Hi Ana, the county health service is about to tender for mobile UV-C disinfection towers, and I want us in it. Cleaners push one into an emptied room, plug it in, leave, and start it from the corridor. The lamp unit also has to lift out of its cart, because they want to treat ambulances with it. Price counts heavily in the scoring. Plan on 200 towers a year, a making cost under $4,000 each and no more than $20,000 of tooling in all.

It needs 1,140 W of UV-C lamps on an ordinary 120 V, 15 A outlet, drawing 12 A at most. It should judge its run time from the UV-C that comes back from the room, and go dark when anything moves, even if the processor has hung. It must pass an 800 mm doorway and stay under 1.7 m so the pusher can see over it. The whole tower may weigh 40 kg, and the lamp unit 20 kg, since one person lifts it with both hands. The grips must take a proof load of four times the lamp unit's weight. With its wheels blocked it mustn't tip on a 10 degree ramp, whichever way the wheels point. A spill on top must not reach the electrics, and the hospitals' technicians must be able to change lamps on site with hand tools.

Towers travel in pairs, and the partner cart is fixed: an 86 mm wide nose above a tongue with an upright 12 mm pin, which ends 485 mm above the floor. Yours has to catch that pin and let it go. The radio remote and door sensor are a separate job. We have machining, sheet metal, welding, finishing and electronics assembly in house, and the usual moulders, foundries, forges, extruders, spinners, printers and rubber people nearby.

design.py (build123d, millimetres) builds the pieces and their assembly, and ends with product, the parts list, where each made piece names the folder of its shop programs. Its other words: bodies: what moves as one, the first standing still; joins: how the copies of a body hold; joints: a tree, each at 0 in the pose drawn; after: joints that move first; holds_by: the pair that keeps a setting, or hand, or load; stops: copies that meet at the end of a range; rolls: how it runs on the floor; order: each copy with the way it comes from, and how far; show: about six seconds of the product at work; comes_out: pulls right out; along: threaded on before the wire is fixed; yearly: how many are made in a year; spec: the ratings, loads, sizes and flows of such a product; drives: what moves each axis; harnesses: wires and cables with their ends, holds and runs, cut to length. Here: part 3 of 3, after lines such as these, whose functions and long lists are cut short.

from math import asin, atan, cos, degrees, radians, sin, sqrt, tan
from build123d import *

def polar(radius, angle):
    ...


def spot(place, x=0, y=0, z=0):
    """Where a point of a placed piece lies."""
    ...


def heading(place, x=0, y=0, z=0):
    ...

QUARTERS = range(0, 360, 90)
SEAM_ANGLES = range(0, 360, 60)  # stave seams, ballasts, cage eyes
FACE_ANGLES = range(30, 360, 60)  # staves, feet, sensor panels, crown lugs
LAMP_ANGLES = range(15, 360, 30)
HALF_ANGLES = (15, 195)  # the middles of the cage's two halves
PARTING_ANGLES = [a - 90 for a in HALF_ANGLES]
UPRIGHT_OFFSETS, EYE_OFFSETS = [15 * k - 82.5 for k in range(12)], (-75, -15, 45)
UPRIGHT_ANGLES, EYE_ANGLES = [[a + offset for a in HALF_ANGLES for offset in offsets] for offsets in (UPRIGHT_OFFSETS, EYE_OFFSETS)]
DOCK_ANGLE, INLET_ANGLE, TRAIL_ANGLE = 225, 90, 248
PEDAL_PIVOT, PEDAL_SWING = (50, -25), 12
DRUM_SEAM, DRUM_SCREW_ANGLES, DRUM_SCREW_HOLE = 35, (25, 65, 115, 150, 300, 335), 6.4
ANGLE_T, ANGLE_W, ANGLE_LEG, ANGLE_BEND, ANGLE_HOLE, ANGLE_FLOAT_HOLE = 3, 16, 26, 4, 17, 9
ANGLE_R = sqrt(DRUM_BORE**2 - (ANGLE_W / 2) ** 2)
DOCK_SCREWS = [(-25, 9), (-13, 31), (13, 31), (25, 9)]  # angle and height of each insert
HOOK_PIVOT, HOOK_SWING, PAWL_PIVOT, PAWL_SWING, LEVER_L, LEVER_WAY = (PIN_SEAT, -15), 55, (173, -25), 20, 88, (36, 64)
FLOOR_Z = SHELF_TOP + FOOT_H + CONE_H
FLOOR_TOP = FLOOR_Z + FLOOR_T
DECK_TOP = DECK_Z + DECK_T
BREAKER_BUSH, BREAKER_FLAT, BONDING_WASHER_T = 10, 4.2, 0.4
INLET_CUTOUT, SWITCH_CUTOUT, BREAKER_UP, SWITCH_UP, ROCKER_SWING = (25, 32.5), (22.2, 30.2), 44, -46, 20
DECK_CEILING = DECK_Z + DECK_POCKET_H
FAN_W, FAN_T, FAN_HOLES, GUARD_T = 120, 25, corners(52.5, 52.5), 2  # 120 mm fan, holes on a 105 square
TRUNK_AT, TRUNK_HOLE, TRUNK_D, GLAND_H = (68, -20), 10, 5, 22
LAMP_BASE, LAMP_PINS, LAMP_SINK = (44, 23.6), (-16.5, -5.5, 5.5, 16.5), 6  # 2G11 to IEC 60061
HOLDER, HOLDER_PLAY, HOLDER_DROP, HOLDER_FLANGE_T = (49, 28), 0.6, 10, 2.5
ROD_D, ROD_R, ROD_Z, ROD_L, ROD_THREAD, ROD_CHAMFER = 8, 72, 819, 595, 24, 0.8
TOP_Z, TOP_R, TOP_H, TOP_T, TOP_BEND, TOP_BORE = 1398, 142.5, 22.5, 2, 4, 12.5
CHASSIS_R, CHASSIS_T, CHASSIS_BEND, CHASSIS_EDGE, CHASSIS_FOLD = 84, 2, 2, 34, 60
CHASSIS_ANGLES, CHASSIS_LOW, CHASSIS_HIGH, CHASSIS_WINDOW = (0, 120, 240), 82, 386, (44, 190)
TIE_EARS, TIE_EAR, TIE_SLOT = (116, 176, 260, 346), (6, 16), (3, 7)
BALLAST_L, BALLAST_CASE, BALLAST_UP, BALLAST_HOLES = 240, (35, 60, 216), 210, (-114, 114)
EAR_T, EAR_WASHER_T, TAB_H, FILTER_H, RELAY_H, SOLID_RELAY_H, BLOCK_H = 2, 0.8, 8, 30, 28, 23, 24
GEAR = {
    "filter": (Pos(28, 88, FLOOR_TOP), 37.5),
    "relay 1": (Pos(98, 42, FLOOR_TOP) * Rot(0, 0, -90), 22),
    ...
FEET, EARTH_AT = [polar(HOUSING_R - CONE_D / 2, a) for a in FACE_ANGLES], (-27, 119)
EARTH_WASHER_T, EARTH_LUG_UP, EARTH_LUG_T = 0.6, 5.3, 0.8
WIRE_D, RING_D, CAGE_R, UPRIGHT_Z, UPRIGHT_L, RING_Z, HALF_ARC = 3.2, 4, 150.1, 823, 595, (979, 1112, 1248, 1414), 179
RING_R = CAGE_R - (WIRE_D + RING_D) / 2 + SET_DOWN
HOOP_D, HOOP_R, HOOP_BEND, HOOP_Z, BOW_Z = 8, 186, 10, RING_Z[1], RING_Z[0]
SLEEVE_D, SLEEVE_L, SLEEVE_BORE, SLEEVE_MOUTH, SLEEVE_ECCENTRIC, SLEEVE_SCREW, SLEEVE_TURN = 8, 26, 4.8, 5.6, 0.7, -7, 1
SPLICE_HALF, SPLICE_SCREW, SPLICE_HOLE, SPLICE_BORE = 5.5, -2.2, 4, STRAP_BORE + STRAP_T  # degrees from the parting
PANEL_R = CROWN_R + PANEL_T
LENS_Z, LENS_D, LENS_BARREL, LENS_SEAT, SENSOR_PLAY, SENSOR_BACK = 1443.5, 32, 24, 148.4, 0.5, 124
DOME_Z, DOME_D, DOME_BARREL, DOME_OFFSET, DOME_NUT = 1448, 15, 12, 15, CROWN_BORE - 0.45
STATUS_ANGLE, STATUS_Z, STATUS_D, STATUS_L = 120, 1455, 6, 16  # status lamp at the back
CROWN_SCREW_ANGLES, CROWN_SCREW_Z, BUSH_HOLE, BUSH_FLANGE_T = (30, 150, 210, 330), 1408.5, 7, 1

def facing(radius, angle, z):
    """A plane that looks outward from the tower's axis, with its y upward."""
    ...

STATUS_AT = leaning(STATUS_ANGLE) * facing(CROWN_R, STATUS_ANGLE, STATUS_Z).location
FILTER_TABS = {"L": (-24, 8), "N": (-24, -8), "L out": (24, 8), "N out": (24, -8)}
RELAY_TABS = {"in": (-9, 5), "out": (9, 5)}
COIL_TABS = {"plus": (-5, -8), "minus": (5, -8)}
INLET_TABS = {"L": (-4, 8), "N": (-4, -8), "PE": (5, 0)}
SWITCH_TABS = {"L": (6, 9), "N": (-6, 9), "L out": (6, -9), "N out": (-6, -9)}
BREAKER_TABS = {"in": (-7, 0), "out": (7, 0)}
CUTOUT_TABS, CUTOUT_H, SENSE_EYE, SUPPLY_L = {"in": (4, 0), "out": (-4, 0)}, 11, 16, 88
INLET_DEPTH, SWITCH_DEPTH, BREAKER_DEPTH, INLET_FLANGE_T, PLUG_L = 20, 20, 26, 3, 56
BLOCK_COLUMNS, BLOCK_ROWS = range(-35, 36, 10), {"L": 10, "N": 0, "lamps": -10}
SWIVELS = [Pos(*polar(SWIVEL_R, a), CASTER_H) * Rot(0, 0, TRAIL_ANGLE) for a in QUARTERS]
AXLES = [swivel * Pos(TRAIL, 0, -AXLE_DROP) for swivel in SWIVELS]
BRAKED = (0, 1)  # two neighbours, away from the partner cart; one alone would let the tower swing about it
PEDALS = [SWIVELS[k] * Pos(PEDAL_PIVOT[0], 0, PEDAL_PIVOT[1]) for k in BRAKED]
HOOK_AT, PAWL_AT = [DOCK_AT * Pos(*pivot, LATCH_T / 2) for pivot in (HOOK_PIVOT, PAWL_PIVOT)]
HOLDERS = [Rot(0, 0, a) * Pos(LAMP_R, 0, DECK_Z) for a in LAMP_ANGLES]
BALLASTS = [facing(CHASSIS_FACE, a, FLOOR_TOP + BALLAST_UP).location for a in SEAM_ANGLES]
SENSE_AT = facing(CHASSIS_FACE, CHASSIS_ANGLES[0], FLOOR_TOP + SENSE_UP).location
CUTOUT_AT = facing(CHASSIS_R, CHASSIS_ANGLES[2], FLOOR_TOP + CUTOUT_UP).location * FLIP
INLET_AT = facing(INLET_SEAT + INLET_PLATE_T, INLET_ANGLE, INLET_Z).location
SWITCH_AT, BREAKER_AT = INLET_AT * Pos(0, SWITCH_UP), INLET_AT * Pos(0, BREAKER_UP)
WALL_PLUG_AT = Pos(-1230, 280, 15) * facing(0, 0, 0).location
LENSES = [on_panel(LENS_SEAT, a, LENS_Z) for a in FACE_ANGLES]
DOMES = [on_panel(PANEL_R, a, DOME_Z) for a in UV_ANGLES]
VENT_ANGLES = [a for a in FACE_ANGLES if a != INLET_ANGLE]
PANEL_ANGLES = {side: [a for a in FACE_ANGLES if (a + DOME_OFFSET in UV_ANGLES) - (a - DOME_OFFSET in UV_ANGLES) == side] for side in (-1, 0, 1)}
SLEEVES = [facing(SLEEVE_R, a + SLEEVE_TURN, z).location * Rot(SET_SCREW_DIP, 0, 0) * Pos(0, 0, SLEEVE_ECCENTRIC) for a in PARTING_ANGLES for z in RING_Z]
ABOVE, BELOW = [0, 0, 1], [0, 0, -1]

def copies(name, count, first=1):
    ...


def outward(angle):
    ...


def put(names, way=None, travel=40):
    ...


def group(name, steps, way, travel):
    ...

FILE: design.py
def members(steps):
    return [name for step in steps for name in (members(step["steps"]) if "group" in step else step["put"]) if name[0] != "@"]


FORKS = copies("Caster fork", len(SWIVELS) - len(BRAKED))
for n, k in enumerate(BRAKED, 1):
    FORKS.insert(k, f"Braked caster fork-{n}")
PANELS = {a: f"{name}-{k + 1}" for side, name in ((0, "Sensor panel"), (-1, "Left sensor panel"), (1, "Right sensor panel")) for k, a in enumerate(PANEL_ANGLES[side])}

frame_steps = [
    put("Base plate-1"), put(copies("Pillar", 3), ABOVE), put(copies("Pillar screw", 3), BELOW),
    *group("seat", [put("Seat shelf-1"), put(copies("Guide rail", 6), ABOVE), put(copies("Rail screw", 12), BELOW)], ABOVE, 40),
    put(copies("Shelf screw", 3), ABOVE, 190), put("Rim-1", ABOVE), put(copies("Rim screw", 6), ABOVE)]

coupling_steps = [
    put("Coupling block-1"), *[put(f"Coupling insert-{k}", outward(DOCK_ANGLE + a + 180)) for k, (a, _) in enumerate(DOCK_SCREWS, 1)],
    put("Coupling plate-1", ABOVE), put(copies("Coupling plate screw", 4), ABOVE),
    put(["Latch case-1", "Latch hook-1", "Latch pawl-1"], BELOW), put(copies("Latch screw", 2), BELOW)]


def drum_angle_steps(k, angle):
    """With the rim seated, an angle is screwed to the drum first, and then clamped to the base plate where it has come to lie."""
    inward = outward(angle + 180)
    steps = [put(f"Drum angle-{k}"), put(f"Angle nut-{2 * k - 1}", ABOVE), put(f"Angle nut-{2 * k}", inward)]
    return [{"group": f"angle {k}", "steps": steps}, {"put": [f"@angle {k}"], "path": [[*polar(ANGLE_HOLE - ANGLE_R, angle), 0], [0, 0, -60]]},
            put(f"Drum screw-{k}", outward(angle)), put(f"Angle washer-{k}", BELOW), put(f"Angle screw-{k}", BELOW)]


cart_steps = [
    put("Drum-1"), put("Band-1", ABOVE, 320),  # the band is wrapped on
    *group("frame", frame_steps, ABOVE, 450), *[step for k, a in enumerate(DRUM_SCREW_ANGLES, 1) for step in drum_angle_steps(k, a)],
    *group("coupling", coupling_steps, outward(DOCK_ANGLE), 80),
    *[put(f"Coupling {name}-{k}", outward(DOCK_ANGLE + a + 180)) for k, (a, _) in enumerate(DOCK_SCREWS, 1) for name in ("washer", "screw")]]
for k, a in enumerate(QUARTERS):
    caster = [f"Caster plate-{k + 1}", FORKS[k], f"Caster wheel-{k + 1}", f"Caster tyre-{k + 1}"] + [f"Brake pedal-{n}" for n, braked in enumerate(BRAKED, 1) if braked == k]
    cart_steps += group(f"outrigger {k + 1}", [put(f"Outrigger-{k + 1}"), put(f"Gusset-{k + 1}", ABOVE), put(copies("Gusset screw", 2, 2 * k + 1), BELOW),
                                               put(caster, BELOW), put(copies("Caster screw", 4, 4 * k + 1), BELOW, 11)], outward(a), 120)
    cart_steps += [put(copies("Outrigger washer", 2, 2 * k + 1), BELOW), put(copies("Outrigger bolt", 2, 2 * k + 1), BELOW)]

floor_steps = [
    put("Emitter floor-1"), put(copies("Standoff", 4) + ["Earth stud-1"], BELOW),
    put(copies("Lead cone", 6), BELOW), put(copies("Foot", 6), BELOW), put(copies("Foot screw", 6), BELOW),
    put(["Mains filter-1", "Relay-1", "Solid state relay-1", "Terminal block-1", "Power supply-1"], ABOVE),
    put(copies("Switchgear washer", 10), ABOVE, 50), put(copies("Switchgear screw", 10), ABOVE, 50),
    put("Toothed washer-1", ABOVE), put("Earth nut-1", ABOVE), put("Toothed washer-2", ABOVE), put("Earth nut-2", ABOVE),
    put("Main board-1", ABOVE, 50), put(copies("Board screw", 4), ABOVE, 50)]

inlet_steps = [
    put("Inlet stave-1"), put("Inlet plate-1", outward(INLET_ANGLE)),
    put(copies("Bonding washer", 4), outward(INLET_ANGLE)), put(copies("Inlet plate screw", 4), outward(INLET_ANGLE)),
    put("Mains inlet-1", outward(INLET_ANGLE)), put(copies("Inlet screw", 2), outward(INLET_ANGLE)),
    put("Circuit breaker-1", outward(INLET_ANGLE + 180), 50), put("Breaker nut-1", outward(INLET_ANGLE)),
    put(["Mains switch-1", "Switch rocker-1"], outward(INLET_ANGLE))]

core_steps = [put("Reflector core-1")]
for k, a in enumerate(LAMP_ANGLES):
    core_steps += [put(f"Lamp clip-{k + 1}", outward(a), 70), put(copies("Clip rivet", 2, 2 * k + 1), outward(a), 70)]


def cage_half(n):
    """Welds up one half, and screws it to the deck and the top plate's anchors."""
    middle, eyes = HALF_ANGLES[n], list(enumerate(EYE_ANGLES, 1))[3 * n:3 * n + 3]
    uprights = [put(f"Cage upright-{12 * n + k}", outward(middle + a), 20) for k, a in enumerate(UPRIGHT_OFFSETS, 1)]
    steps = [put(f"Cage strap-{n + 1}"), uprights.pop(6), put(copies("Cage ring", 4, 4 * n + 1), outward(middle + 180), 20),
             put(copies("Ring sleeve", 4, 4 * n + 1), outward(middle + SLEEVE_TURN + 180), 30), put(f"Strap splice-{n + 1}", outward(PARTING_ANGLES[n]), 20), *uprights]
    steps += [put([f"Cage eye-{k}", f"Cage eye-{k + 6}"], outward(a), 20) for k, a in eyes]
    steps += [put(f"Hoop stay-{n + 1}", outward(middle), 60), put(f"Grab hoop-{n + 1}", outward(middle), 180)]
    steps += [put([f"Hoop tongue-{n + 1}", f"Hoop lug-{n + 1}"], outward(middle + 180))]
    return group(f"cage {n + 1}", steps, outward(middle - 2 * SLEEVE_TURN), 160) + [
        put([f"Cage {name}-{k}", f"Cage {name}-{k + 6}"], outward(a)) for k, a in eyes for name in ("washer", "screw")]


def cage_parting(n):
    """Ties the halves together along one parting."""
    angle = PARTING_ANGLES[n]
    return [put(copies("Hoop screw", 2, 2 * n + 1), outward(angle)), put(f"Splice screw-{n + 1}", outward(angle + SPLICE_SCREW)),
            put(copies("Sleeve screw", 4, 4 * n + 1), heading(SLEEVES[4 * n], z=1))]


def cage_welds(n):
    """Crossings are resistance-welded. The legs of hoop and stay are TIG-welded along their uprights, and the stay's bridge to the hoop, above and below.
    Sleeves, splice, tongue and lug are TIG-welded in a jig that stands for the other half."""
    uprights, rings = copies("Cage upright", 12, 12 * n + 1), copies("Cage ring", 4, 4 * n + 1)
    strap, hoop, stay = [f"{name}-{n + 1}" for name in ("Cage strap", "Grab hoop", "Hoop stay")]
    pairs = [(upright, other) for upright in uprights for other in (strap, hoop, *rings)] + [(stay, other) for other in (hoop, *uprights[5:7])]
    pairs += [(eye, other) for first, other in ((1, strap), (7, rings[-1])) for eye in copies("Cage eye", 3, 3 * n + first)]
    pairs += [*zip(copies("Ring sleeve", 4, 4 * n + 1), rings), (f"Strap splice-{n + 1}", strap), (f"Hoop tongue-{n + 1}", hoop), (f"Hoop lug-{n + 1}", hoop)]
    return [[*pair, "weld"] for pair in pairs]


crown_steps = [put("Crown-1"), put(copies("Board post", 4), BELOW, 90), put(copies("Board insert", 4), BELOW, 90), put("Status lamp-1", outward(STATUS_ANGLE))]
crown_steps += [put(f"Crown bracket-{k}", heading(place, z=-1), 30) for k, place in enumerate(LENSES, 1)]  # on a plug through the sensor's hole
crown_steps += [put(f"Crown bush-{k}", heading(LENSES[FACE_ANGLES.index(a)], z=-1), 30) for k, a in enumerate(CROWN_SCREW_ANGLES, 1)]
for k, a in enumerate(FACE_ANGLES):
    crown_steps += [put(PANELS[a], heading(LENSES[k], z=1)), put(f"Motion sensor-{k + 1}", heading(LENSES[k], z=1))]
    crown_steps += [put(f"Motion sensor nut-{k + 1}", heading(LENSES[k], z=-1), 30)]
for k, place in enumerate(DOMES, 1):
    crown_steps += [put(f"UV sensor-{k}", heading(place, z=1)), put(f"UV sensor nut-{k}", heading(place, z=-1), 30)]
crown_steps += [put("Crown board-1", BELOW, 90), put(copies("Board screw", 4, 5), BELOW, 90)]


def stave_screws(angle):
    first = 2 * FACE_ANGLES.index(angle) + 1
    return [put(copies("Deck screw", 2, first), ABOVE), put(copies("Floor screw", 2, first), BELOW)]


emitter_steps = [
    put("Socket deck-1"), put(copies("Lamp holder", 12), BELOW), put(copies("Holder screw", 24), BELOW), put("Grommet-1", ABOVE),
    put(copies("Tie rod", 4), ABOVE), put(copies("Rod nut", 4), BELOW),
    put(["Fan frame-1", "Fan rotor-1"], BELOW), put("Fan guard-1", BELOW), put(copies("Fan screw", 4), BELOW, 50)]
for k in range(len(CHASSIS_ANGLES)):
    steps = [put(f"Chassis panel-{k + 1}"), put(f"Chassis nut-{k + 1}", ABOVE, 20)]
    steps += [put(copies("Ballast nut", 2, 2 * n + 1), outward(SEAM_ANGLES[n] + 180)) for n in (2 * k, 2 * k + 1)]
    if k == 0:
        steps += [put(copies("Transformer nut", 2), outward(CHASSIS_ANGLES[k] + 180))]
        steps += [put("Current transformer-1", outward(CHASSIS_ANGLES[k])), put(copies("Transformer screw", 2), outward(CHASSIS_ANGLES[k]))]
    if k == 2:
        steps += [put(copies("Cutout nut", 2), outward(CHASSIS_ANGLES[k]))]
        steps += [put("Thermal cutout-1", outward(CHASSIS_ANGLES[k] + 180)), put(copies("Cutout screw", 2), outward(CHASSIS_ANGLES[k] + 180))]
    emitter_steps += [*group(f"chassis {k + 1}", steps, BELOW, 40), put(copies("Chassis screw", 2, 2 * k + 1), BELOW)]
for k, a in enumerate(SEAM_ANGLES):
    emitter_steps += [put(f"Electronic ballast-{k + 1}", outward(a), 80), *[put(copies(name, 2, 2 * k + 1), outward(a), 80) for name in ("Earthing washer", "Ballast screw")]]
emitter_steps += [*group("floor", floor_steps, BELOW, 60), put(copies("Earthing washer", 3, 13), BELOW), put(copies("Leg screw", 3), BELOW)]
emitter_steps += group("inlet", inlet_steps, outward(INLET_ANGLE), 60) + stave_screws(INLET_ANGLE)
for k, a in enumerate(VENT_ANGLES):
    emitter_steps += [put(f"Vent stave-{k + 1}", outward(a), 50), *stave_screws(a)]
emitter_steps += group("core", core_steps, ABOVE, 600)
top_steps = [put("Top plate-1"), *[put(f"Crown nut-{k}", outward(a + 180)) for k, a in enumerate(CROWN_SCREW_ANGLES, 1)],
             put(copies("Cage anchor", 6), ABOVE), put(copies("Anchor screw", 12), BELOW), put("Cable gland-1", ABOVE), put("Gland nut-1", BELOW)]
emitter_steps += group("top", top_steps, ABOVE, 40)
emitter_steps += [put(copies("Rod washer", 4), ABOVE), put(copies("Rod nut", 4, 5), ABOVE)]
emitter_steps += group("crown", crown_steps, ABOVE, 60)
emitter_steps += [put(f"Crown screw-{k}", outward(a)) for k, a in enumerate(CROWN_SCREW_ANGLES, 1)]
emitter_steps += [{"put": [f"UV lamp-{k + 1}"], "path": [[0, 0, 16], [*polar(60, a), 0]]} for k, a in enumerate(LAMP_ANGLES)]
emitter_steps += cage_half(0) + cage_half(1) + cage_parting(0) + cage_parting(1)

joins = [
    ["Band-1", "Drum-1", "glue"], ["Mains switch-1", "Inlet plate-1", "snap"], ["Status lamp-1", "Crown-1", "snap"],
    ["Cord connector-1", "Mains inlet-1", "press"],  # held by its spring contacts
    *[[name, "Emitter floor-1", "press"] for name in copies("Standoff", 4) + ["Earth stud-1"]],
    *[[f"Ballast nut-{k + 1}", f"Chassis panel-{k // 4 + 1}", "press"] for k in range(12)],
    *[[f"Chassis nut-{k}", f"Chassis panel-{k}", "press"] for k in (1, 2, 3)],
    *[[name, "Chassis panel-1", "press"] for name in copies("Transformer nut", 2)],
    *[[name, "Chassis panel-3", "press"] for name in copies("Cutout nut", 2)],
    *[[f"Angle nut-{k + 1}", f"Drum angle-{k // 2 + 1}", "press"] for k in range(12)],
    *[[name, "Top plate-1", "press"] for name in copies("Crown nut", 4)],
    *[[name, "Crown-1", "glue"] for name in copies("Board post", 4) + copies("Crown bracket", 6)],
    # The inserts are knurled and melted in
    *[[f"{insert}-{k}", host, "press"] for k in (1, 2, 3, 4) for insert, host in (("Board insert", f"Board post-{k}"), ("Coupling insert", "Coupling block-1"))],
    *[[f"UV lamp-{k}", f"Lamp holder-{k}", "press"] for k in range(1, 13)],  # held by spring contacts, and pulled by hand
    *cage_welds(0), *cage_welds(1)]

# ---------------------------------------------------------------- wiring

# Supply: 120 V, 10.7 A, from the C20 inlet through the 15 A breaker, the two-pole switch and the filter to the terminal block.
# Lamps: the block's live row feeds the relay, the current transformer and the solid state relay in series, then six ballasts of 1.75 A.
# The relay closes 0.1 s ahead and lets go last, so its contact switches no current. The solid state relay comes on as the mains crosses zero,
# where the ballasts' 600 uF draw 40 A. Before each start either is tried alone, and any current in the transformer bars the start.
# Every mains wire, the ballasts' included, is AWG14, which the breaker protects; the floor is wired and earthed on the bench.
# 12 V, 0.6 A: from the power supply to the main board, which drives the fan and feeds the crown board by a screened cable.
# Stop chain: both relays take their 12 V from the crown's motion switch (STILL), through the thermal cut-out; no processor can hold it up.
# A break in it, or a missed watchdog kick, also clears the latch, which holds both off until a new start from the radio (ARM) sets it.
# Start, stop and door sensor belong to the pair's radio controller
# The cart holds nothing electric and needs no earth: all mains parts lie inside the earthed emitter.
# Earth goes from the inlet to its own stud on the floor. Toothed washers carry it on to the bare chassis, and through the paint to both ends of each ballast.
# 3.3 V is made on each board. Inside wires are PTFE, which bears UV-C

BLACK, WHITE, RED = [f"AWG14 PTFE {colour}" for colour in ("black", "white", "red")]
MAINS_AMPS, BALLAST_AMPS, LAMP_AMPS = 10.7, 1.75, 0.8
LOOP_Z = FLOOR_TOP + 68  # wires cross above the switchgear and under the chassis


def terminals(copy, by, place, pins, z, out=(0, 0, 1)):
    """Wire ends on a bought unit; pins and out are in the unit's own frame."""
    x, y = [sum(pin[k] for pin in pins.values()) / len(pins) for k in (0, 1)]
    return {"on": copy, "by": by, "at": spot(place, x, y, z), "out": heading(place, *out), "pins": {name: spot(place, *pin, z) for name, pin in pins.items()}}


def numbered(*pins):
    return {str(k): pin for k, pin in enumerate(pins, 1)}


def spades(copy, place, tabs, face, width=6.3):
    """Gives the end that pushes on to some of a unit's tabs."""
    way = 1 if face > 0 else -1
    return lambda *names: terminals(copy, f"spade {width}", place, numbered(*[tabs[name] for name in names]), face + way * TAB_H / 2, (0, 0, way))


def leads(copy, place, at, out, row=(1, 0, 0)):
    return {"on": copy, "by": "lead", "at": spot(place, *at), "out": heading(place, *out), "row": heading(place, *row), "pitch": 2}


def block_ways(column, *rows):
    return terminals("Terminal block-1", "spring", GEAR["block"][0], numbered(*[(BLOCK_COLUMNS[column], BLOCK_ROWS[row]) for row in rows]), BLOCK_H)


def supply_screws(side):
    return leads("Power supply-1", GEAR["supply"][0], (side * SUPPLY_L / 2, 0, 9), (side, 0, 0), (0, 1, 0)) | {"by": "ferrule", "pitch": 7.5}


def main_socket(ref):
    return {"board": "Main board-1", "ref": ref}


def link(name, after, start, end, way, *wires):
    """A harness with two ends, wired pin for pin; each wire is its net, its size and its amps."""
    return {"name": name, "after": after, "ends": {"a": start, "b": end}, "runs": [["a", *way, "b"]],
            "wires": [[net, f"a.{pin}", f"b.{pin}", size, amps] for pin, (net, size, amps) in enumerate(wires, 1)]}


def ear_tie(panel, ear, bundle):
    edge = facing(CHASSIS_R + CHASSIS_T / 2, CHASSIS_ANGLES[panel] + CHASSIS_FOLD, FLOOR_TOP + TIE_EARS[ear]).location
    return {"tie": f"Chassis panel-{panel + 1}", "at": spot(edge, CHASSIS_EDGE + TIE_EAR[0] + bundle / 2), "along": ABOVE}


inlet = spades("Mains inlet-1", INLET_AT, INLET_TABS, -INLET_DEPTH)
breaker = spades("Circuit breaker-1", BREAKER_AT, BREAKER_TABS, -BREAKER_DEPTH)
switch = spades("Mains switch-1", SWITCH_AT, SWITCH_TABS, -SWITCH_DEPTH)
mains_filter = spades("Mains filter-1", GEAR["filter"][0], FILTER_TABS, FILTER_H)
RELAYS = [("Relay-1", GEAR["relay 1"][0], RELAY_H), ("Solid state relay-1", GEAR["relay 2"][0], SOLID_RELAY_H)]
contacts = [spades(name, place, RELAY_TABS, height) for name, place, height in RELAYS]

coils = [spades(name, place, COIL_TABS, height, 4.8)("plus", "minus") for name, place, height in RELAYS]
live, neutral, lamps_live = ("L", BLACK, MAINS_AMPS), ("N", WHITE, MAINS_AMPS), ("L_LAMPS", RED, 6 * BALLAST_AMPS)
ROD_TIES, GLAND_TOP = range(900, 1291, 130), TOP_Z + TOP_T + GLAND_H
TRUNK_CORES = list(enumerate((("+12V", "red", 0.3), ("GND", "black", 0.15), ("UP", "blue", 0.01), ("DOWN", "white", 0.01),
                              ("STILL", "violet", 0.17), ("ARM", "yellow", 0.01), ("GND", "grey", 0.01)), 1))  # the last is the screen's drain wire

harnesses = [
    {"name": "Mains cord",
     "ends": {"tower": {"on": "Mains inlet-1", "drawn": "Cord connector-1", "by": "C19", "at": spot(INLET_AT, z=INLET_FLANGE_T + PLUG_L), "out": outward(INLET_ANGLE)},
              "wall": {"on": "Wall plug-1", "by": "mould", "at": spot(WALL_PLUG_AT, z=PLUG_L), "out": heading(WALL_PLUG_AT, z=1)}},
     "runs": [["tower", 1500, [-70, 275, 660], [-190, 280, 530], [-300, 280, 350], [-475, 280, 185], [-720, 280, 50], "wall"]],
     "cables": [{"kind": "3x2.08 SJT cable", "d": 9.4, "from": "wall", "to": "tower",
                 "cores": [["L", "1", "1", "black", MAINS_AMPS], ["N", "2", "2", "white", MAINS_AMPS], ["PE", "3", "3", "green"]]}]},
    link("Inlet to breaker", "Mains switch-1", inlet("L"), breaker("in"), [55], live),
    link("Breaker to switch", "Mains switch-1", breaker("out"), switch("L"), [105, spot(INLET_AT, 2, 0, -56)], live),
    link("Inlet to switch", "Mains switch-1", inlet("N"), switch("N"), [50], neutral),
    {"name": "Mains drop", "after": "Earth nut-1",
     "ends": {"switch": switch("L out", "N out") | {"after": "@inlet"}, "inlet": inlet("PE") | {"after": "@inlet"}, "filter": mains_filter("L", "N"),
              "earth": {"on": "Earth stud-1", "by": "ring M5", "at": [*EARTH_AT, FLOOR_TOP + EARTH_LUG_UP], "out": outward(0), "row": ABOVE}},
     "holds": {"upper": ear_tie(0, 1, 6.4) | {"after": "@inlet"}, "lower": ear_tie(0, 0, 6.4) | {"after": "@inlet"}},
     "runs": [["switch", 45, "upper"], ["inlet", 105, spot(INLET_AT, 0, -40, -58), "upper"], {"via": ["upper", 61, "lower"], "cover": "sleeve"},
              {"via": ["lower", 75, [-4, 88, LOOP_Z + 10], "filter"], "cover": "sleeve"}, ["lower", 130, [8, 116, 470], "earth"]],
     "wires": [["L", "switch.1", "filter.1", BLACK, MAINS_AMPS], ["N", "switch.2", "filter.2", WHITE, MAINS_AMPS], ["PE", "inlet.1", "earth.1", "AWG14 PTFE green-yellow"]]},
    link("Filter to block", "Board screw-1", mains_filter("L out", "N out"), block_ways(7, "L", "N"), [120], live, neutral),
    link("Block to relay", "Board screw-1", block_ways(6, "L"), contacts[0]("in"), [130, [75, 45, LOOP_Z]], live),
    link("Relay to relay", "Leg screw-1", contacts[0]("out"), contacts[1]("in"), [84, spot(SENSE_AT, 10, 0, SENSE_EYE), spot(SENSE_AT, -10, 0, SENSE_EYE)], lamps_live),
    link("Relay to block", "Board screw-1", contacts[1]("out"), block_ways(7, "lamps"), [125, [75, -30, LOOP_Z]], lamps_live),
    link("Block to supply", "Board screw-1", block_ways(0, "L", "N"), supply_screws(1), [125, [-75, 55, LOOP_Z - 30]], ("L", BLACK, 0.2), ("N", WHITE, 0.2)),
    link("Supply to board", "Board screw-1", supply_screws(-1), main_socket("J1"), [115, [-65, -52, LOOP_Z - 25]], ("VIN", "AWG18 PTFE 600 V red", 0.6), ("GND", "AWG18 PTFE 600 V black", 0.6)),
    {"name": "Relay coils", "after": "Board screw-1", "ends": {"board": main_socket("J2"), "k1": coils[0], "k2": coils[1]},
     "runs": [["board", 65, "k2"], ["board", 150, [72, 0, LOOP_Z - 20], "k1"]],
     "wires": [[net, f"board.{pin}", end, f"AWG22 PTFE 600 V {colour}", 0.09]
               for pin, (net, end, colour) in enumerate((("COILS", "k2.1", "orange"), ("K2", "k2.2", "blue"), ("COILS", "k1.1", "orange"), ("K1", "k1.2", "violet")), 1)]},
    link("Transformer lead", "Leg screw-1", leads("Current transformer-1", SENSE_AT, (-6, -8, 6), (-1, 0, 0), (0, 1, 0)), main_socket("J5"), [80],
         ("CT", "AWG26 PTFE yellow", 0.01), ("MID", "AWG26 PTFE grey", 0.01)),
    {"name": "Control loom", "after": "Leg screw-1",
     "ends": {"fan plug": main_socket("J3"), "cutout plug": main_socket("J4"), "crown plug": main_socket("J6"),
              "fan": leads("Fan frame-1", Pos(0, 0, DECK_CEILING), (FAN_W / 2, -42, -15), (1, 0, 0), (0, 1, 0)),
              "cutout": spades("Thermal cutout-1", CUTOUT_AT, CUTOUT_TABS, CUTOUT_H, 4.8)("in", "out"),
              "strip": {"by": "strip", "body": "emitter", "at": [0, 0, GLAND_TOP + 3], "along": ABOVE},
              "crown": {"board": "Crown board-1", "ref": "J1", "fitted_in_place": True}},
     "holds": {**{f"tie {k + 1}": ear_tie(2, k, 7.6) for k in range(len(TIE_EARS))},
               # ETFE ties, which bear UV-C, in the 3 mm between rod and core
               **{f"rod {k}": {"tie": "Tie rod-1", "at": [ROD_R - (ROD_D + TRUNK_D) / 2 - 0.1, 0, z], "along": ABOVE} for k, z in enumerate(ROD_TIES, 1)},
               "gland": {"by": "Cable gland-1", "at": [0, 0, GLAND_TOP - GLAND_H / 2], "along": ABOVE, "after": "@top"}},
     "runs": [["fan plug", 120, [50, -40, LOOP_Z], "tie 1"], ["cutout plug", 125, [45, -44, LOOP_Z], "tie 1"], ["tie 4", 60, "fan"], ["tie 4", 130, [30, -42, 790], "cutout"],
              ["crown plug", 110, "tie 1"], {"via": ["tie 1", 61, "tie 2", 85, "tie 3", 87, "tie 4"], "cover": "sleeve"},
              ["tie 4", 145, [*TRUNK_AT, DECK_CEILING - 3], [*TRUNK_AT, DECK_TOP + 3], "rod 1", 131, "rod 2", 131, "rod 3", 131, "rod 4", 148, "gland", 14, "strip"],
              ["strip", 170, [-35, 10, GLAND_TOP + 14], [-35, -40, GLAND_TOP], "crown"]],  # slack to lift the crown off
     "cables": [{"kind": "7x0.14 screened PTFE cable", "d": TRUNK_D, "from": "crown plug", "to": "strip",
                 "cores": [[net, str(pin), str(pin), colour, amps] for pin, (net, colour, amps) in TRUNK_CORES]}],
     "wires": [["FAN_RETURN", "fan plug.1", "fan.1", "AWG24 PTFE black", 0.25], ["+12V", "fan plug.2", "fan.2", "AWG24 PTFE red", 0.25], ["TACH", "fan plug.3", "fan.3", "AWG24 PTFE yellow"],
               ["STILL", "cutout plug.1", "cutout.1", "AWG22 PTFE violet", 0.17], ["COILS", "cutout plug.2", "cutout.2", "AWG22 PTFE orange", 0.17],
               *[[net, f"strip.{pin}", f"crown.{pin}", f"AWG26 PTFE {colour}", amps] for pin, (net, colour, amps) in TRUNK_CORES]]}]

for k, (place, column, length) in enumerate(zip(BALLASTS, (6, 4, 2, 1, 3, 5), (130, 150, 140, 126, 140, 135))):
    ballast_name = f"Electronic ballast-{k + 1}"
    push_in = leads(ballast_name, place, (22, -BALLAST_CASE[2] / 2, 14), (0, -1, 0)) | {"by": "spring", "pitch": 5, "after": "Leg screw-1"}
    harnesses.append(link(f"Ballast {k + 1} supply", "Board screw-1", push_in, block_ways(column, "lamps", "N"),
                          [length, *[spot(Rot(0, 0, SEAM_ANGLES[k]), r, 21, LOOP_Z) for r in (90, 65)]], ("L_LAMPS", RED, BALLAST_AMPS), ("N", WHITE, BALLAST_AMPS)))
    for side, n in ((-1, (2 * k - 1) % len(HOLDERS)), (1, 2 * k)):
        holder_ways = terminals(f"Lamp holder-{n + 1}", "spring", HOLDERS[n], numbered(*[(0, y) for y in LAMP_PINS]), -HOLDER_DROP, BELOW)
        harnesses.append(link(f"Lamp {n + 1}", "Ballast screw-12", leads(ballast_name, place, (side * 20, BALLAST_CASE[2] / 2, 24), (0, 1, 0)), holder_ways, [75],
                              *[(f"LAMP{n + 1}_{pin}", f"AWG18 PTFE 600 V {colour}", LAMP_AMPS) for pin, colour in zip("ABCD", ("red", "red", "blue", "blue"))]))
for k, place in enumerate(LENSES, 1):
    harnesses.append(link(f"Motion {k}", "Board screw-5", leads(f"Motion sensor-{k}", place, (0, 0, SENSOR_BACK - LENS_SEAT), BELOW), {"board": "Crown board-1", "ref": f"J{k + 1}"}, [105],
                          ("+3V3", "AWG26 PTFE red", 0.01), (f"PIR{k}", "AWG26 PTFE yellow", 0.01), ("GND", "AWG26 PTFE black", 0.01)))
for k, place in enumerate(DOMES, 1):
    harnesses.append(link(f"UV {k}", "Board screw-5", leads(f"UV sensor-{k}", place, (0, 0, SENSOR_BACK - PANEL_R), BELOW), {"board": "Crown board-1", "ref": f"J{k + 7}"}, [95],
                          (f"PD{k}", "AWG26 PTFE white", 0.01), ("GND", "AWG26 PTFE black", 0.01)))
harnesses.append(link("Status", "Board screw-5", leads("Status lamp-1", STATUS_AT, (0, 0, -STATUS_L), BELOW) | {"pitch": 1.5}, {"board": "Crown board-1", "ref": "J12"}, [105],
                      *[(net, f"AWG26 PTFE {colour}", 0.01) for net, colour in (("RED", "red"), ("GND", "black"), ("GREEN", "green"))]))

# ---------------------------------------------------------------- product

PLATE, SHEET, STAINLESS = "aluminium 6061-T6", "aluminium 5052-H32", "stainless steel 304"
CASTERS = "plate swivel caster 100 x 30, 90 kg, double ball race, grey tread; set of four, two with toe brakes"
LATCH = "rotary latch with sprung hook, sprung pawl and side release lever, for a 12 mm striker pin"
FAN = "axial fan 120 x 25, brushless motor 12 V 3 W, 2400 rpm, 130 m3/h"
SWITCH = "rocker switch, two-pole, 20 A 250 V, snap-in 22 x 30"
HEAVY_WASHER = "heavy washer DIN 7349 5.3 x 15 x 2, captive on its screw"
CORD = "hospital-grade cord set SJT 3 x 14 AWG, 15 A 125 V"


def made(name, material, finish="aluminium", **more):
    return {name: {"folder": name.lower().replace(" ", "_"), "material": material, "finish": finish, **more}}


def unit(name, bought, material, finish, grams, **more):
    return {name: {"bought": bought, "material": material, "finish": finish, "grams": grams, **more}}


def standard(bought, *names):
    return {name: {"bought": bought} | ({"finish": "stainless steel"} if bought.startswith("ISO") else {}) for name in names}


def male(d, pitch, start, end):
    return {"male": True, "d": d, "pitch": pitch, "from": [0, 0, start], "to": [0, 0, end]}


product = {
    "name": "UV-C disinfection tower",
    "yearly": 200,
    "pieces": {
        **made("Drum", SHEET, "black paint"), **made("Base plate", "mild steel S235", "black paint"), **made("Seat shelf", SHEET),
        **made("Band", SHEET, "#c9cfd2 paint"), **made("Rim", PLATE), **made("Guide rail", "acetal (POM)", "black plastic"),
        **made("Pillar", PLATE), **made("Lead cone", "acetal (POM)", "black plastic"), **made("Outrigger", PLATE), **made("Gusset", PLATE),
        **made("Coupling block", "acetal (POM)", "black plastic"), **made("Coupling plate", SHEET), **made("Drum angle", SHEET),
        **made("Emitter floor", SHEET), **made("Chassis panel", SHEET), **made("Inlet plate", SHEET), **made("Socket deck", PLATE),
        **made("Vent stave", "aluminium 6063-T6"), **made("Inlet stave", "aluminium 6063-T6"),
        **made("Tie rod", PLATE, threads=[male(8, 1.25, 0, ROD_THREAD), male(8, 1.25, ROD_L - ROD_THREAD, ROD_L)]),
        **made("Reflector core", "aluminium 1050-H14", "polished aluminium"), **made("Top plate", SHEET),
        **made("Lamp clip", "stainless spring steel 301", "stainless steel", flexible=True),
        **made("Cage ring", STAINLESS, "stainless steel"), **made("Cage upright", STAINLESS, "stainless steel"), **made("Cage eye", STAINLESS, "stainless steel"),
        **made("Hoop stay", STAINLESS, "stainless steel"), **made("Grab hoop", STAINLESS, "stainless steel"), **made("Cage strap", STAINLESS, "stainless steel"),
        **made("Ring sleeve", STAINLESS, "stainless steel"), **made("Strap splice", STAINLESS, "stainless steel"), **made("Cage anchor", PLATE, "black paint"),
        **made("Hoop tongue", STAINLESS, "stainless steel"), **made("Hoop lug", STAINLESS, "stainless steel"),
        **made("Crown bracket", "ABS", "black plastic"), **made("Board post", "ABS", "black plastic"),
        **made("Crown", "ASA", "black plastic"), **made("Sensor panel", SHEET), **made("Left sensor panel", SHEET), **made("Right sensor panel", SHEET),
        **made("Main board", "FR4", "green plastic"), **made("Crown board", "FR4", "green plastic"),
        **unit("Caster plate", CASTERS, "steel", "zinc steel", 150), **unit("Caster fork", CASTERS, "steel", "zinc steel", 230),
        **unit("Braked caster fork", CASTERS, "steel", "zinc steel", 240), **unit("Brake pedal", CASTERS, "PA6", "grey plastic", 30),
        **unit("Caster wheel", CASTERS, "PA6", "#70757a plastic", 100), **unit("Caster tyre", CASTERS, "TPU", "#4c4f53 rubber", 100),
        **unit("Latch case", LATCH, "steel", "zinc steel", 200), **unit("Latch hook", LATCH, "steel", "blackened steel", 25),
        **unit("Latch pawl", LATCH, "steel", "blackened steel", 50),
        **unit("UV lamp", "UV-C twin-tube lamp 95 W, 254 nm, 2G11, 535 mm, ozone-free", "glass", "#f2fbff plastic", 135),
        **unit("Lamp holder", "2G11 lampholder, 2 A 500 V, push-in terminals", "ceramic", "white plastic", 28),
        **unit("Electronic ballast", "electronic preheat ballast for two 95 W UV-C tubes, 120 V 1.75 A, fused, with push-in supply terminals and lamp leads", "aluminium", "black paint", 520),
        **unit("Fan frame", FAN, "PBT-GF30", "black plastic", 110), **unit("Fan rotor", FAN, "PBT-GF30", "black plastic", 55),
        **unit("Fan guard", "wire finger guard 120 mm", "steel", "chrome", 35),
        **unit("Mains inlet", "IEC 60320 C20 inlet, screw flange, 20 A 250 V", "PA6", "black plastic", 22),
        **unit("Circuit breaker", "thermal circuit breaker 15 A 250 V, push to reset", "bakelite", "black plastic", 20, threads=[male(BREAKER_BUSH, 0.75, 0, 9)]),
        **unit("Mains switch", SWITCH, "PA6", "black plastic", 12), **unit("Switch rocker", SWITCH, "PA6", "black plastic", 3),
        **unit("Mains filter", "mains EMI filter 16 A 250 V, low leakage, earthed through its case", "steel", "zinc steel", 170),
        **unit("Relay", "flange-mount power relay, normally open, 30 A 250 V, coil 12 V 1 W", "PBT-GF30", "black plastic", 35),
        **unit("Solid state relay", "flange-mount zero-crossing solid state relay, 30 A 280 V, 300 A surge, input 12 V 10 mA, with varistor and thermal pad", "PBT-GF30", "black plastic", 45),
        **unit("Terminal block", "push-in distribution terminal block, 3 x 8 ways, 24 A 450 V", "PA6", "grey plastic", 65),
        **unit("Power supply", "enclosed power supply 120 V to 12 V 2.5 A, class II, fused, screw terminals", "PC", "black plastic", 120),
        **unit("Current transformer", "current transformer 20 A, 1000:1, with leads", "PBT-GF30", "blue plastic", 20),
        **unit("Thermal cutout", "bimetal thermal cut-out KSD301, opens at 70 C", "bakelite", "black plastic", 5),
        **unit("Motion sensor", "panel-mount PIR motion sensor M24, 3.3 V, 100 degrees, normally closed output, black Fresnel lens", "HDPE", "black plastic", 14,
               threads=[male(LENS_BARREL, 1.5, SENSOR_BACK - LENS_SEAT, -3)]),
        **unit("Motion sensor nut", "nylon lock nut M24 x 1.5", "PA6", "black plastic", 2, threads=[male(LENS_BARREL, 1.5, 0, 5) | {"male": False}]),
        **unit("UV sensor", "SiC UV-C photodiode probe M12 with PTFE diffuser", "PTFE", "white plastic", 9, threads=[male(DOME_BARREL, 1, SENSOR_BACK - PANEL_R, -3)]),
        **unit("Foot", "screw-on silicone foot 22 x 12 with steel washer", "silicone", "black rubber", 5),
        **unit("Grommet", "silicone grommet 10 x 6", "silicone", "black rubber", 1),
        **unit("Crown bush", "silicone grommet 7 x 4", "silicone", "black rubber", 0.2),
        **unit("Cable gland", "cable gland M12 x 1.5 for 3 to 6.5 mm", "brass", "chrome", 12, threads=[male(12, 1.5, -8, 0)]),
        **unit("Gland nut", "gland lock nut M12 x 1.5", "brass", "chrome", 4, threads=[male(12, 1.5, 0, 5) | {"male": False}]),
        **unit("Status lamp", "snap-in panel LED 6 mm, red and green, 10 mA, with leads", "PC", "white plastic", 1),
        **unit("Cage washer", HEAVY_WASHER, STAINLESS, "stainless steel", 2.4), **unit("Angle washer", HEAVY_WASHER, STAINLESS, "stainless steel", 2.4),
        **unit("Cord connector", f"IEC C19 plug of a {CORD}", "PVC", "black plastic", 55),
        **unit("Wall plug", f"NEMA 5-15P plug of a {CORD}", "PVC", "black plastic", 55),
        **unit("Toothed washer", "toothed lock washer DIN 6798 A 5.3", "steel", "zinc steel", 0.3),
        **unit("Bonding washer", "toothed lock washer DIN 6798 A 3.2", STAINLESS, "stainless steel", 0.05),
        **unit("Earthing washer", "toothed lock washer DIN 6798 A 4.3, captive on its screw", STAINLESS, "stainless steel", 0.1),
        **standard("ISO7380 M3x6", "Board screw", "Transformer screw", "Cutout screw", "Inlet screw", "Splice screw"), **standard("ISO4026 M3x3 with thread lock", "Sleeve screw"),
        **standard("ISO7380 M3x8", "Holder screw", "Inlet plate screw"),
        **standard("ISO7380 M4x6 with nylon patch", "Switchgear screw", "Ballast screw"), **standard("ISO7380 M4x8 with nylon patch", "Chassis screw", "Hoop screw"),
        **standard("ISO7380 M4x12 with nylon patch", "Leg screw", "Anchor screw", "Crown screw"),
        **standard("ISO4762 M4x25 with nylon patch", "Foot screw"), "Drum screw": {"bought": "ISO7380 M5x10 with nylon patch", "finish": "blackened steel"},
        **standard("ISO7380 M4x16", "Rail screw", "Floor screw"),
        **standard("ISO7380 M5x16 with nylon patch", "Cage screw", "Angle screw"), **standard("ISO7380 M6x16 with nylon patch", "Shelf screw"),
        **standard("ISO7380 M6x10 with nylon patch", "Caster screw"), **standard("ISO7380 M6x12 with nylon patch", "Coupling screw"), **standard("ISO7089 M6", "Coupling washer"),
        **standard("ISO4762 M4x25", "Latch screw", "Deck screw"), **standard("ISO4762 M4x35", "Fan screw"), **standard("ISO4762 M6x20 with nylon patch", "Gusset screw", "Pillar screw"),
        **standard("ISO10642 M4x16", "Rim screw", "Coupling plate screw"), **standard("ISO4017 M8x20 with nylon patch", "Outrigger bolt"),
        **standard("ISO7089 M8", "Outrigger washer", "Rod washer"), **standard("ISO7040 M8", "Rod nut"), **standard("ISO4032 M5", "Earth nut"),
        **standard("ISO7089 M4", "Switchgear washer"), **standard("ISO4035 M10x0.75", "Breaker nut"), **standard("ISO4035 M12x1", "UV sensor nut"),
        **standard("CLINCH M3", "Transformer nut", "Cutout nut"), **standard("CLINCH M4", "Ballast nut", "Chassis nut", "Crown nut"), **standard("CLINCH M5", "Angle nut"),
        **standard("STUD M5x20", "Earth stud"), **standard("STANDOFF M3x12", "Standoff"), **standard("RIVET 3x1.5", "Clip rivet"),
        **standard("INSERT M3x5", "Board insert"), **standard("INSERT M6x10", "Coupling insert"),
    },
    "bodies": {
        "cart": ["Drum-1"],
        "emitter": [name for name in members(emitter_steps) if name not in ("Fan rotor-1", "Switch rocker-1")] + ["Cord connector-1"],
        **{f"fork {k + 1}": [name] for k, name in enumerate(FORKS)},
        **{f"wheel {k}": [f"Caster wheel-{k}", f"Caster tyre-{k}"] for k in (1, 2, 3, 4)},
        **{f"pedal {n}": [f"Brake pedal-{n}"] for n in (1, 2)}, "hook": ["Latch hook-1"], "pawl": ["Latch pawl-1"], "rocker": ["Switch rocker-1"], "fan rotor": ["Fan rotor-1"],
    },
    "joins": joins,
    "joints": [
        # Two hands lift the emitter, one on each handle. It seats at any angle, and the grip of its silicone feet keeps it there
        {"name": "lift", "type": "slide", "on": "cart", "moves": "emitter", "at": [0, 0, FLOOR_Z], "axis": ABOVE, "range": [0, 185], "comes_out": True},
        *[{"name": f"swivel {k + 1}", "type": "hinge", "on": "cart", "moves": f"fork {k + 1}", "at": spot(place, z=-12), "axis": ABOVE} for k, place in enumerate(SWIVELS)],
        *[{"name": f"wheel {k + 1}", "type": "hinge", "on": f"fork {k + 1}", "moves": f"wheel {k + 1}", "at": spot(place), "axis": outward(TRAIL_ANGLE + 90)} for k, place in enumerate(AXLES)],
        *[{"name": f"brake {n}", "type": "hinge", "on": f"fork {k + 1}", "moves": f"pedal {n}", "at": spot(PEDALS[n - 1]), "axis": outward(TRAIL_ANGLE + 90),
           "range": [0, PEDAL_SWING], "holds_by": [f"Brake pedal-{n}", FORKS[k]]} for n, k in enumerate(BRAKED, 1)],
        {"name": "release", "type": "hinge", "on": "cart", "moves": "pawl", "at": spot(PAWL_AT), "axis": BELOW, "range": [0, PAWL_SWING], "holds_by": ["Latch pawl-1", "Latch case-1"]},
        {"name": "latch", "type": "hinge", "on": "cart", "moves": "hook", "at": spot(HOOK_AT), "axis": BELOW, "range": [0, HOOK_SWING],
         "after": {"release": PAWL_SWING}, "holds_by": ["Latch hook-1", "Latch pawl-1"]},
        {"name": "switch", "type": "hinge", "on": "emitter", "moves": "rocker", "at": spot(SWITCH_AT), "axis": heading(SWITCH_AT, x=1),
         "range": [0, ROCKER_SWING], "holds_by": ["Switch rocker-1", "Mains switch-1"]},
        {"name": "fan", "type": "hinge", "on": "emitter", "moves": "fan rotor", "at": [0, 0, DECK_CEILING - FAN_T / 2], "axis": ABOVE},
    ],
    "stops": [{"joint": "lift", "at": 0, "between": ["Foot-1", "Seat shelf-1"]},               *[{"joint": f"brake {n}", "at": PEDAL_SWING, "between": [f"Brake pedal-{n}", f"Caster tyre-{k + 1}"]} for n, k in enumerate(BRAKED, 1)]],
    "drives": [{"joint": "fan", "by": ["Fan frame-1", "Fan rotor-1"], "rated": 0.006, "peak": 0.012, "speed": 14400, "brake": False}],
    "rolls": {"along": outward(TRAIL_ANGLE + 180), "wheels": [[f"wheel {k}", f"Caster tyre-{k}"] for k in (1, 2, 3, 4)]},
    "harnesses": harnesses,
    "order": [*cart_steps, *group("emitter", emitter_steps, ABOVE, 185), put("Cord connector-1", outward(INLET_ANGLE)), put("Wall plug-1", ABOVE)],
    "show": [
        {"move": {"release": PAWL_SWING}, "seconds": 0.2},
        {"move": {"latch": HOOK_SWING}, "seconds": 0.2},
        {"move": {"roll": 300, "latch": 0}, "seconds": 1.5},
        {"move": {**{f"swivel {k}": 180 for k in (1, 2, 3, 4)}, "lift": 120, "switch": ROCKER_SWING, "release": 0}, "seconds": 1.2},
        {"move": {"lift": 0, "brake 1": PEDAL_SWING, "brake 2": PEDAL_SWING}, "seconds": 1},
        {"move": {"switch": 0}, "seconds": 0.3},
        {"light": True, "seconds": 0.5},
        {"move": {"fan": 1440}, "seconds": 2, "steady": True},
    ],
    "spec": {"grams": 32000,
             "size": [None, None, 1500], "volts": 120, "watts": 1280,
             # The handles' proof load, four times the emitter's weight; and the emitter, once out of the cart, hanging from the end of one.
             # Then the emitter laid down on a handle's end, and a hand on the guard beside a parting
             "loads": [*[{"on": f"Grab hoop-{k}", "newtons": 350, "way": ABOVE, "at": [*polar(HOOP_R, a), HOOP_Z]} for k, a in enumerate(HALF_ANGLES, 1)],
                       {"on": "Grab hoop-2", "newtons": 200, "way": ABOVE, "at": [0, -HOOP_R, HOOP_Z]},
                       {"on": "Grab hoop-2", "newtons": 105, "way": [0, 1, 0], "at": [0, -HOOP_R, HOOP_Z]},
                       {"on": "Cage ring-7", "newtons": 50, "way": outward(UPRIGHT_ANGLES[-1] + 180), "at": [*polar(RING_R, UPRIGHT_ANGLES[-1]), RING_Z[2]]}]},
}
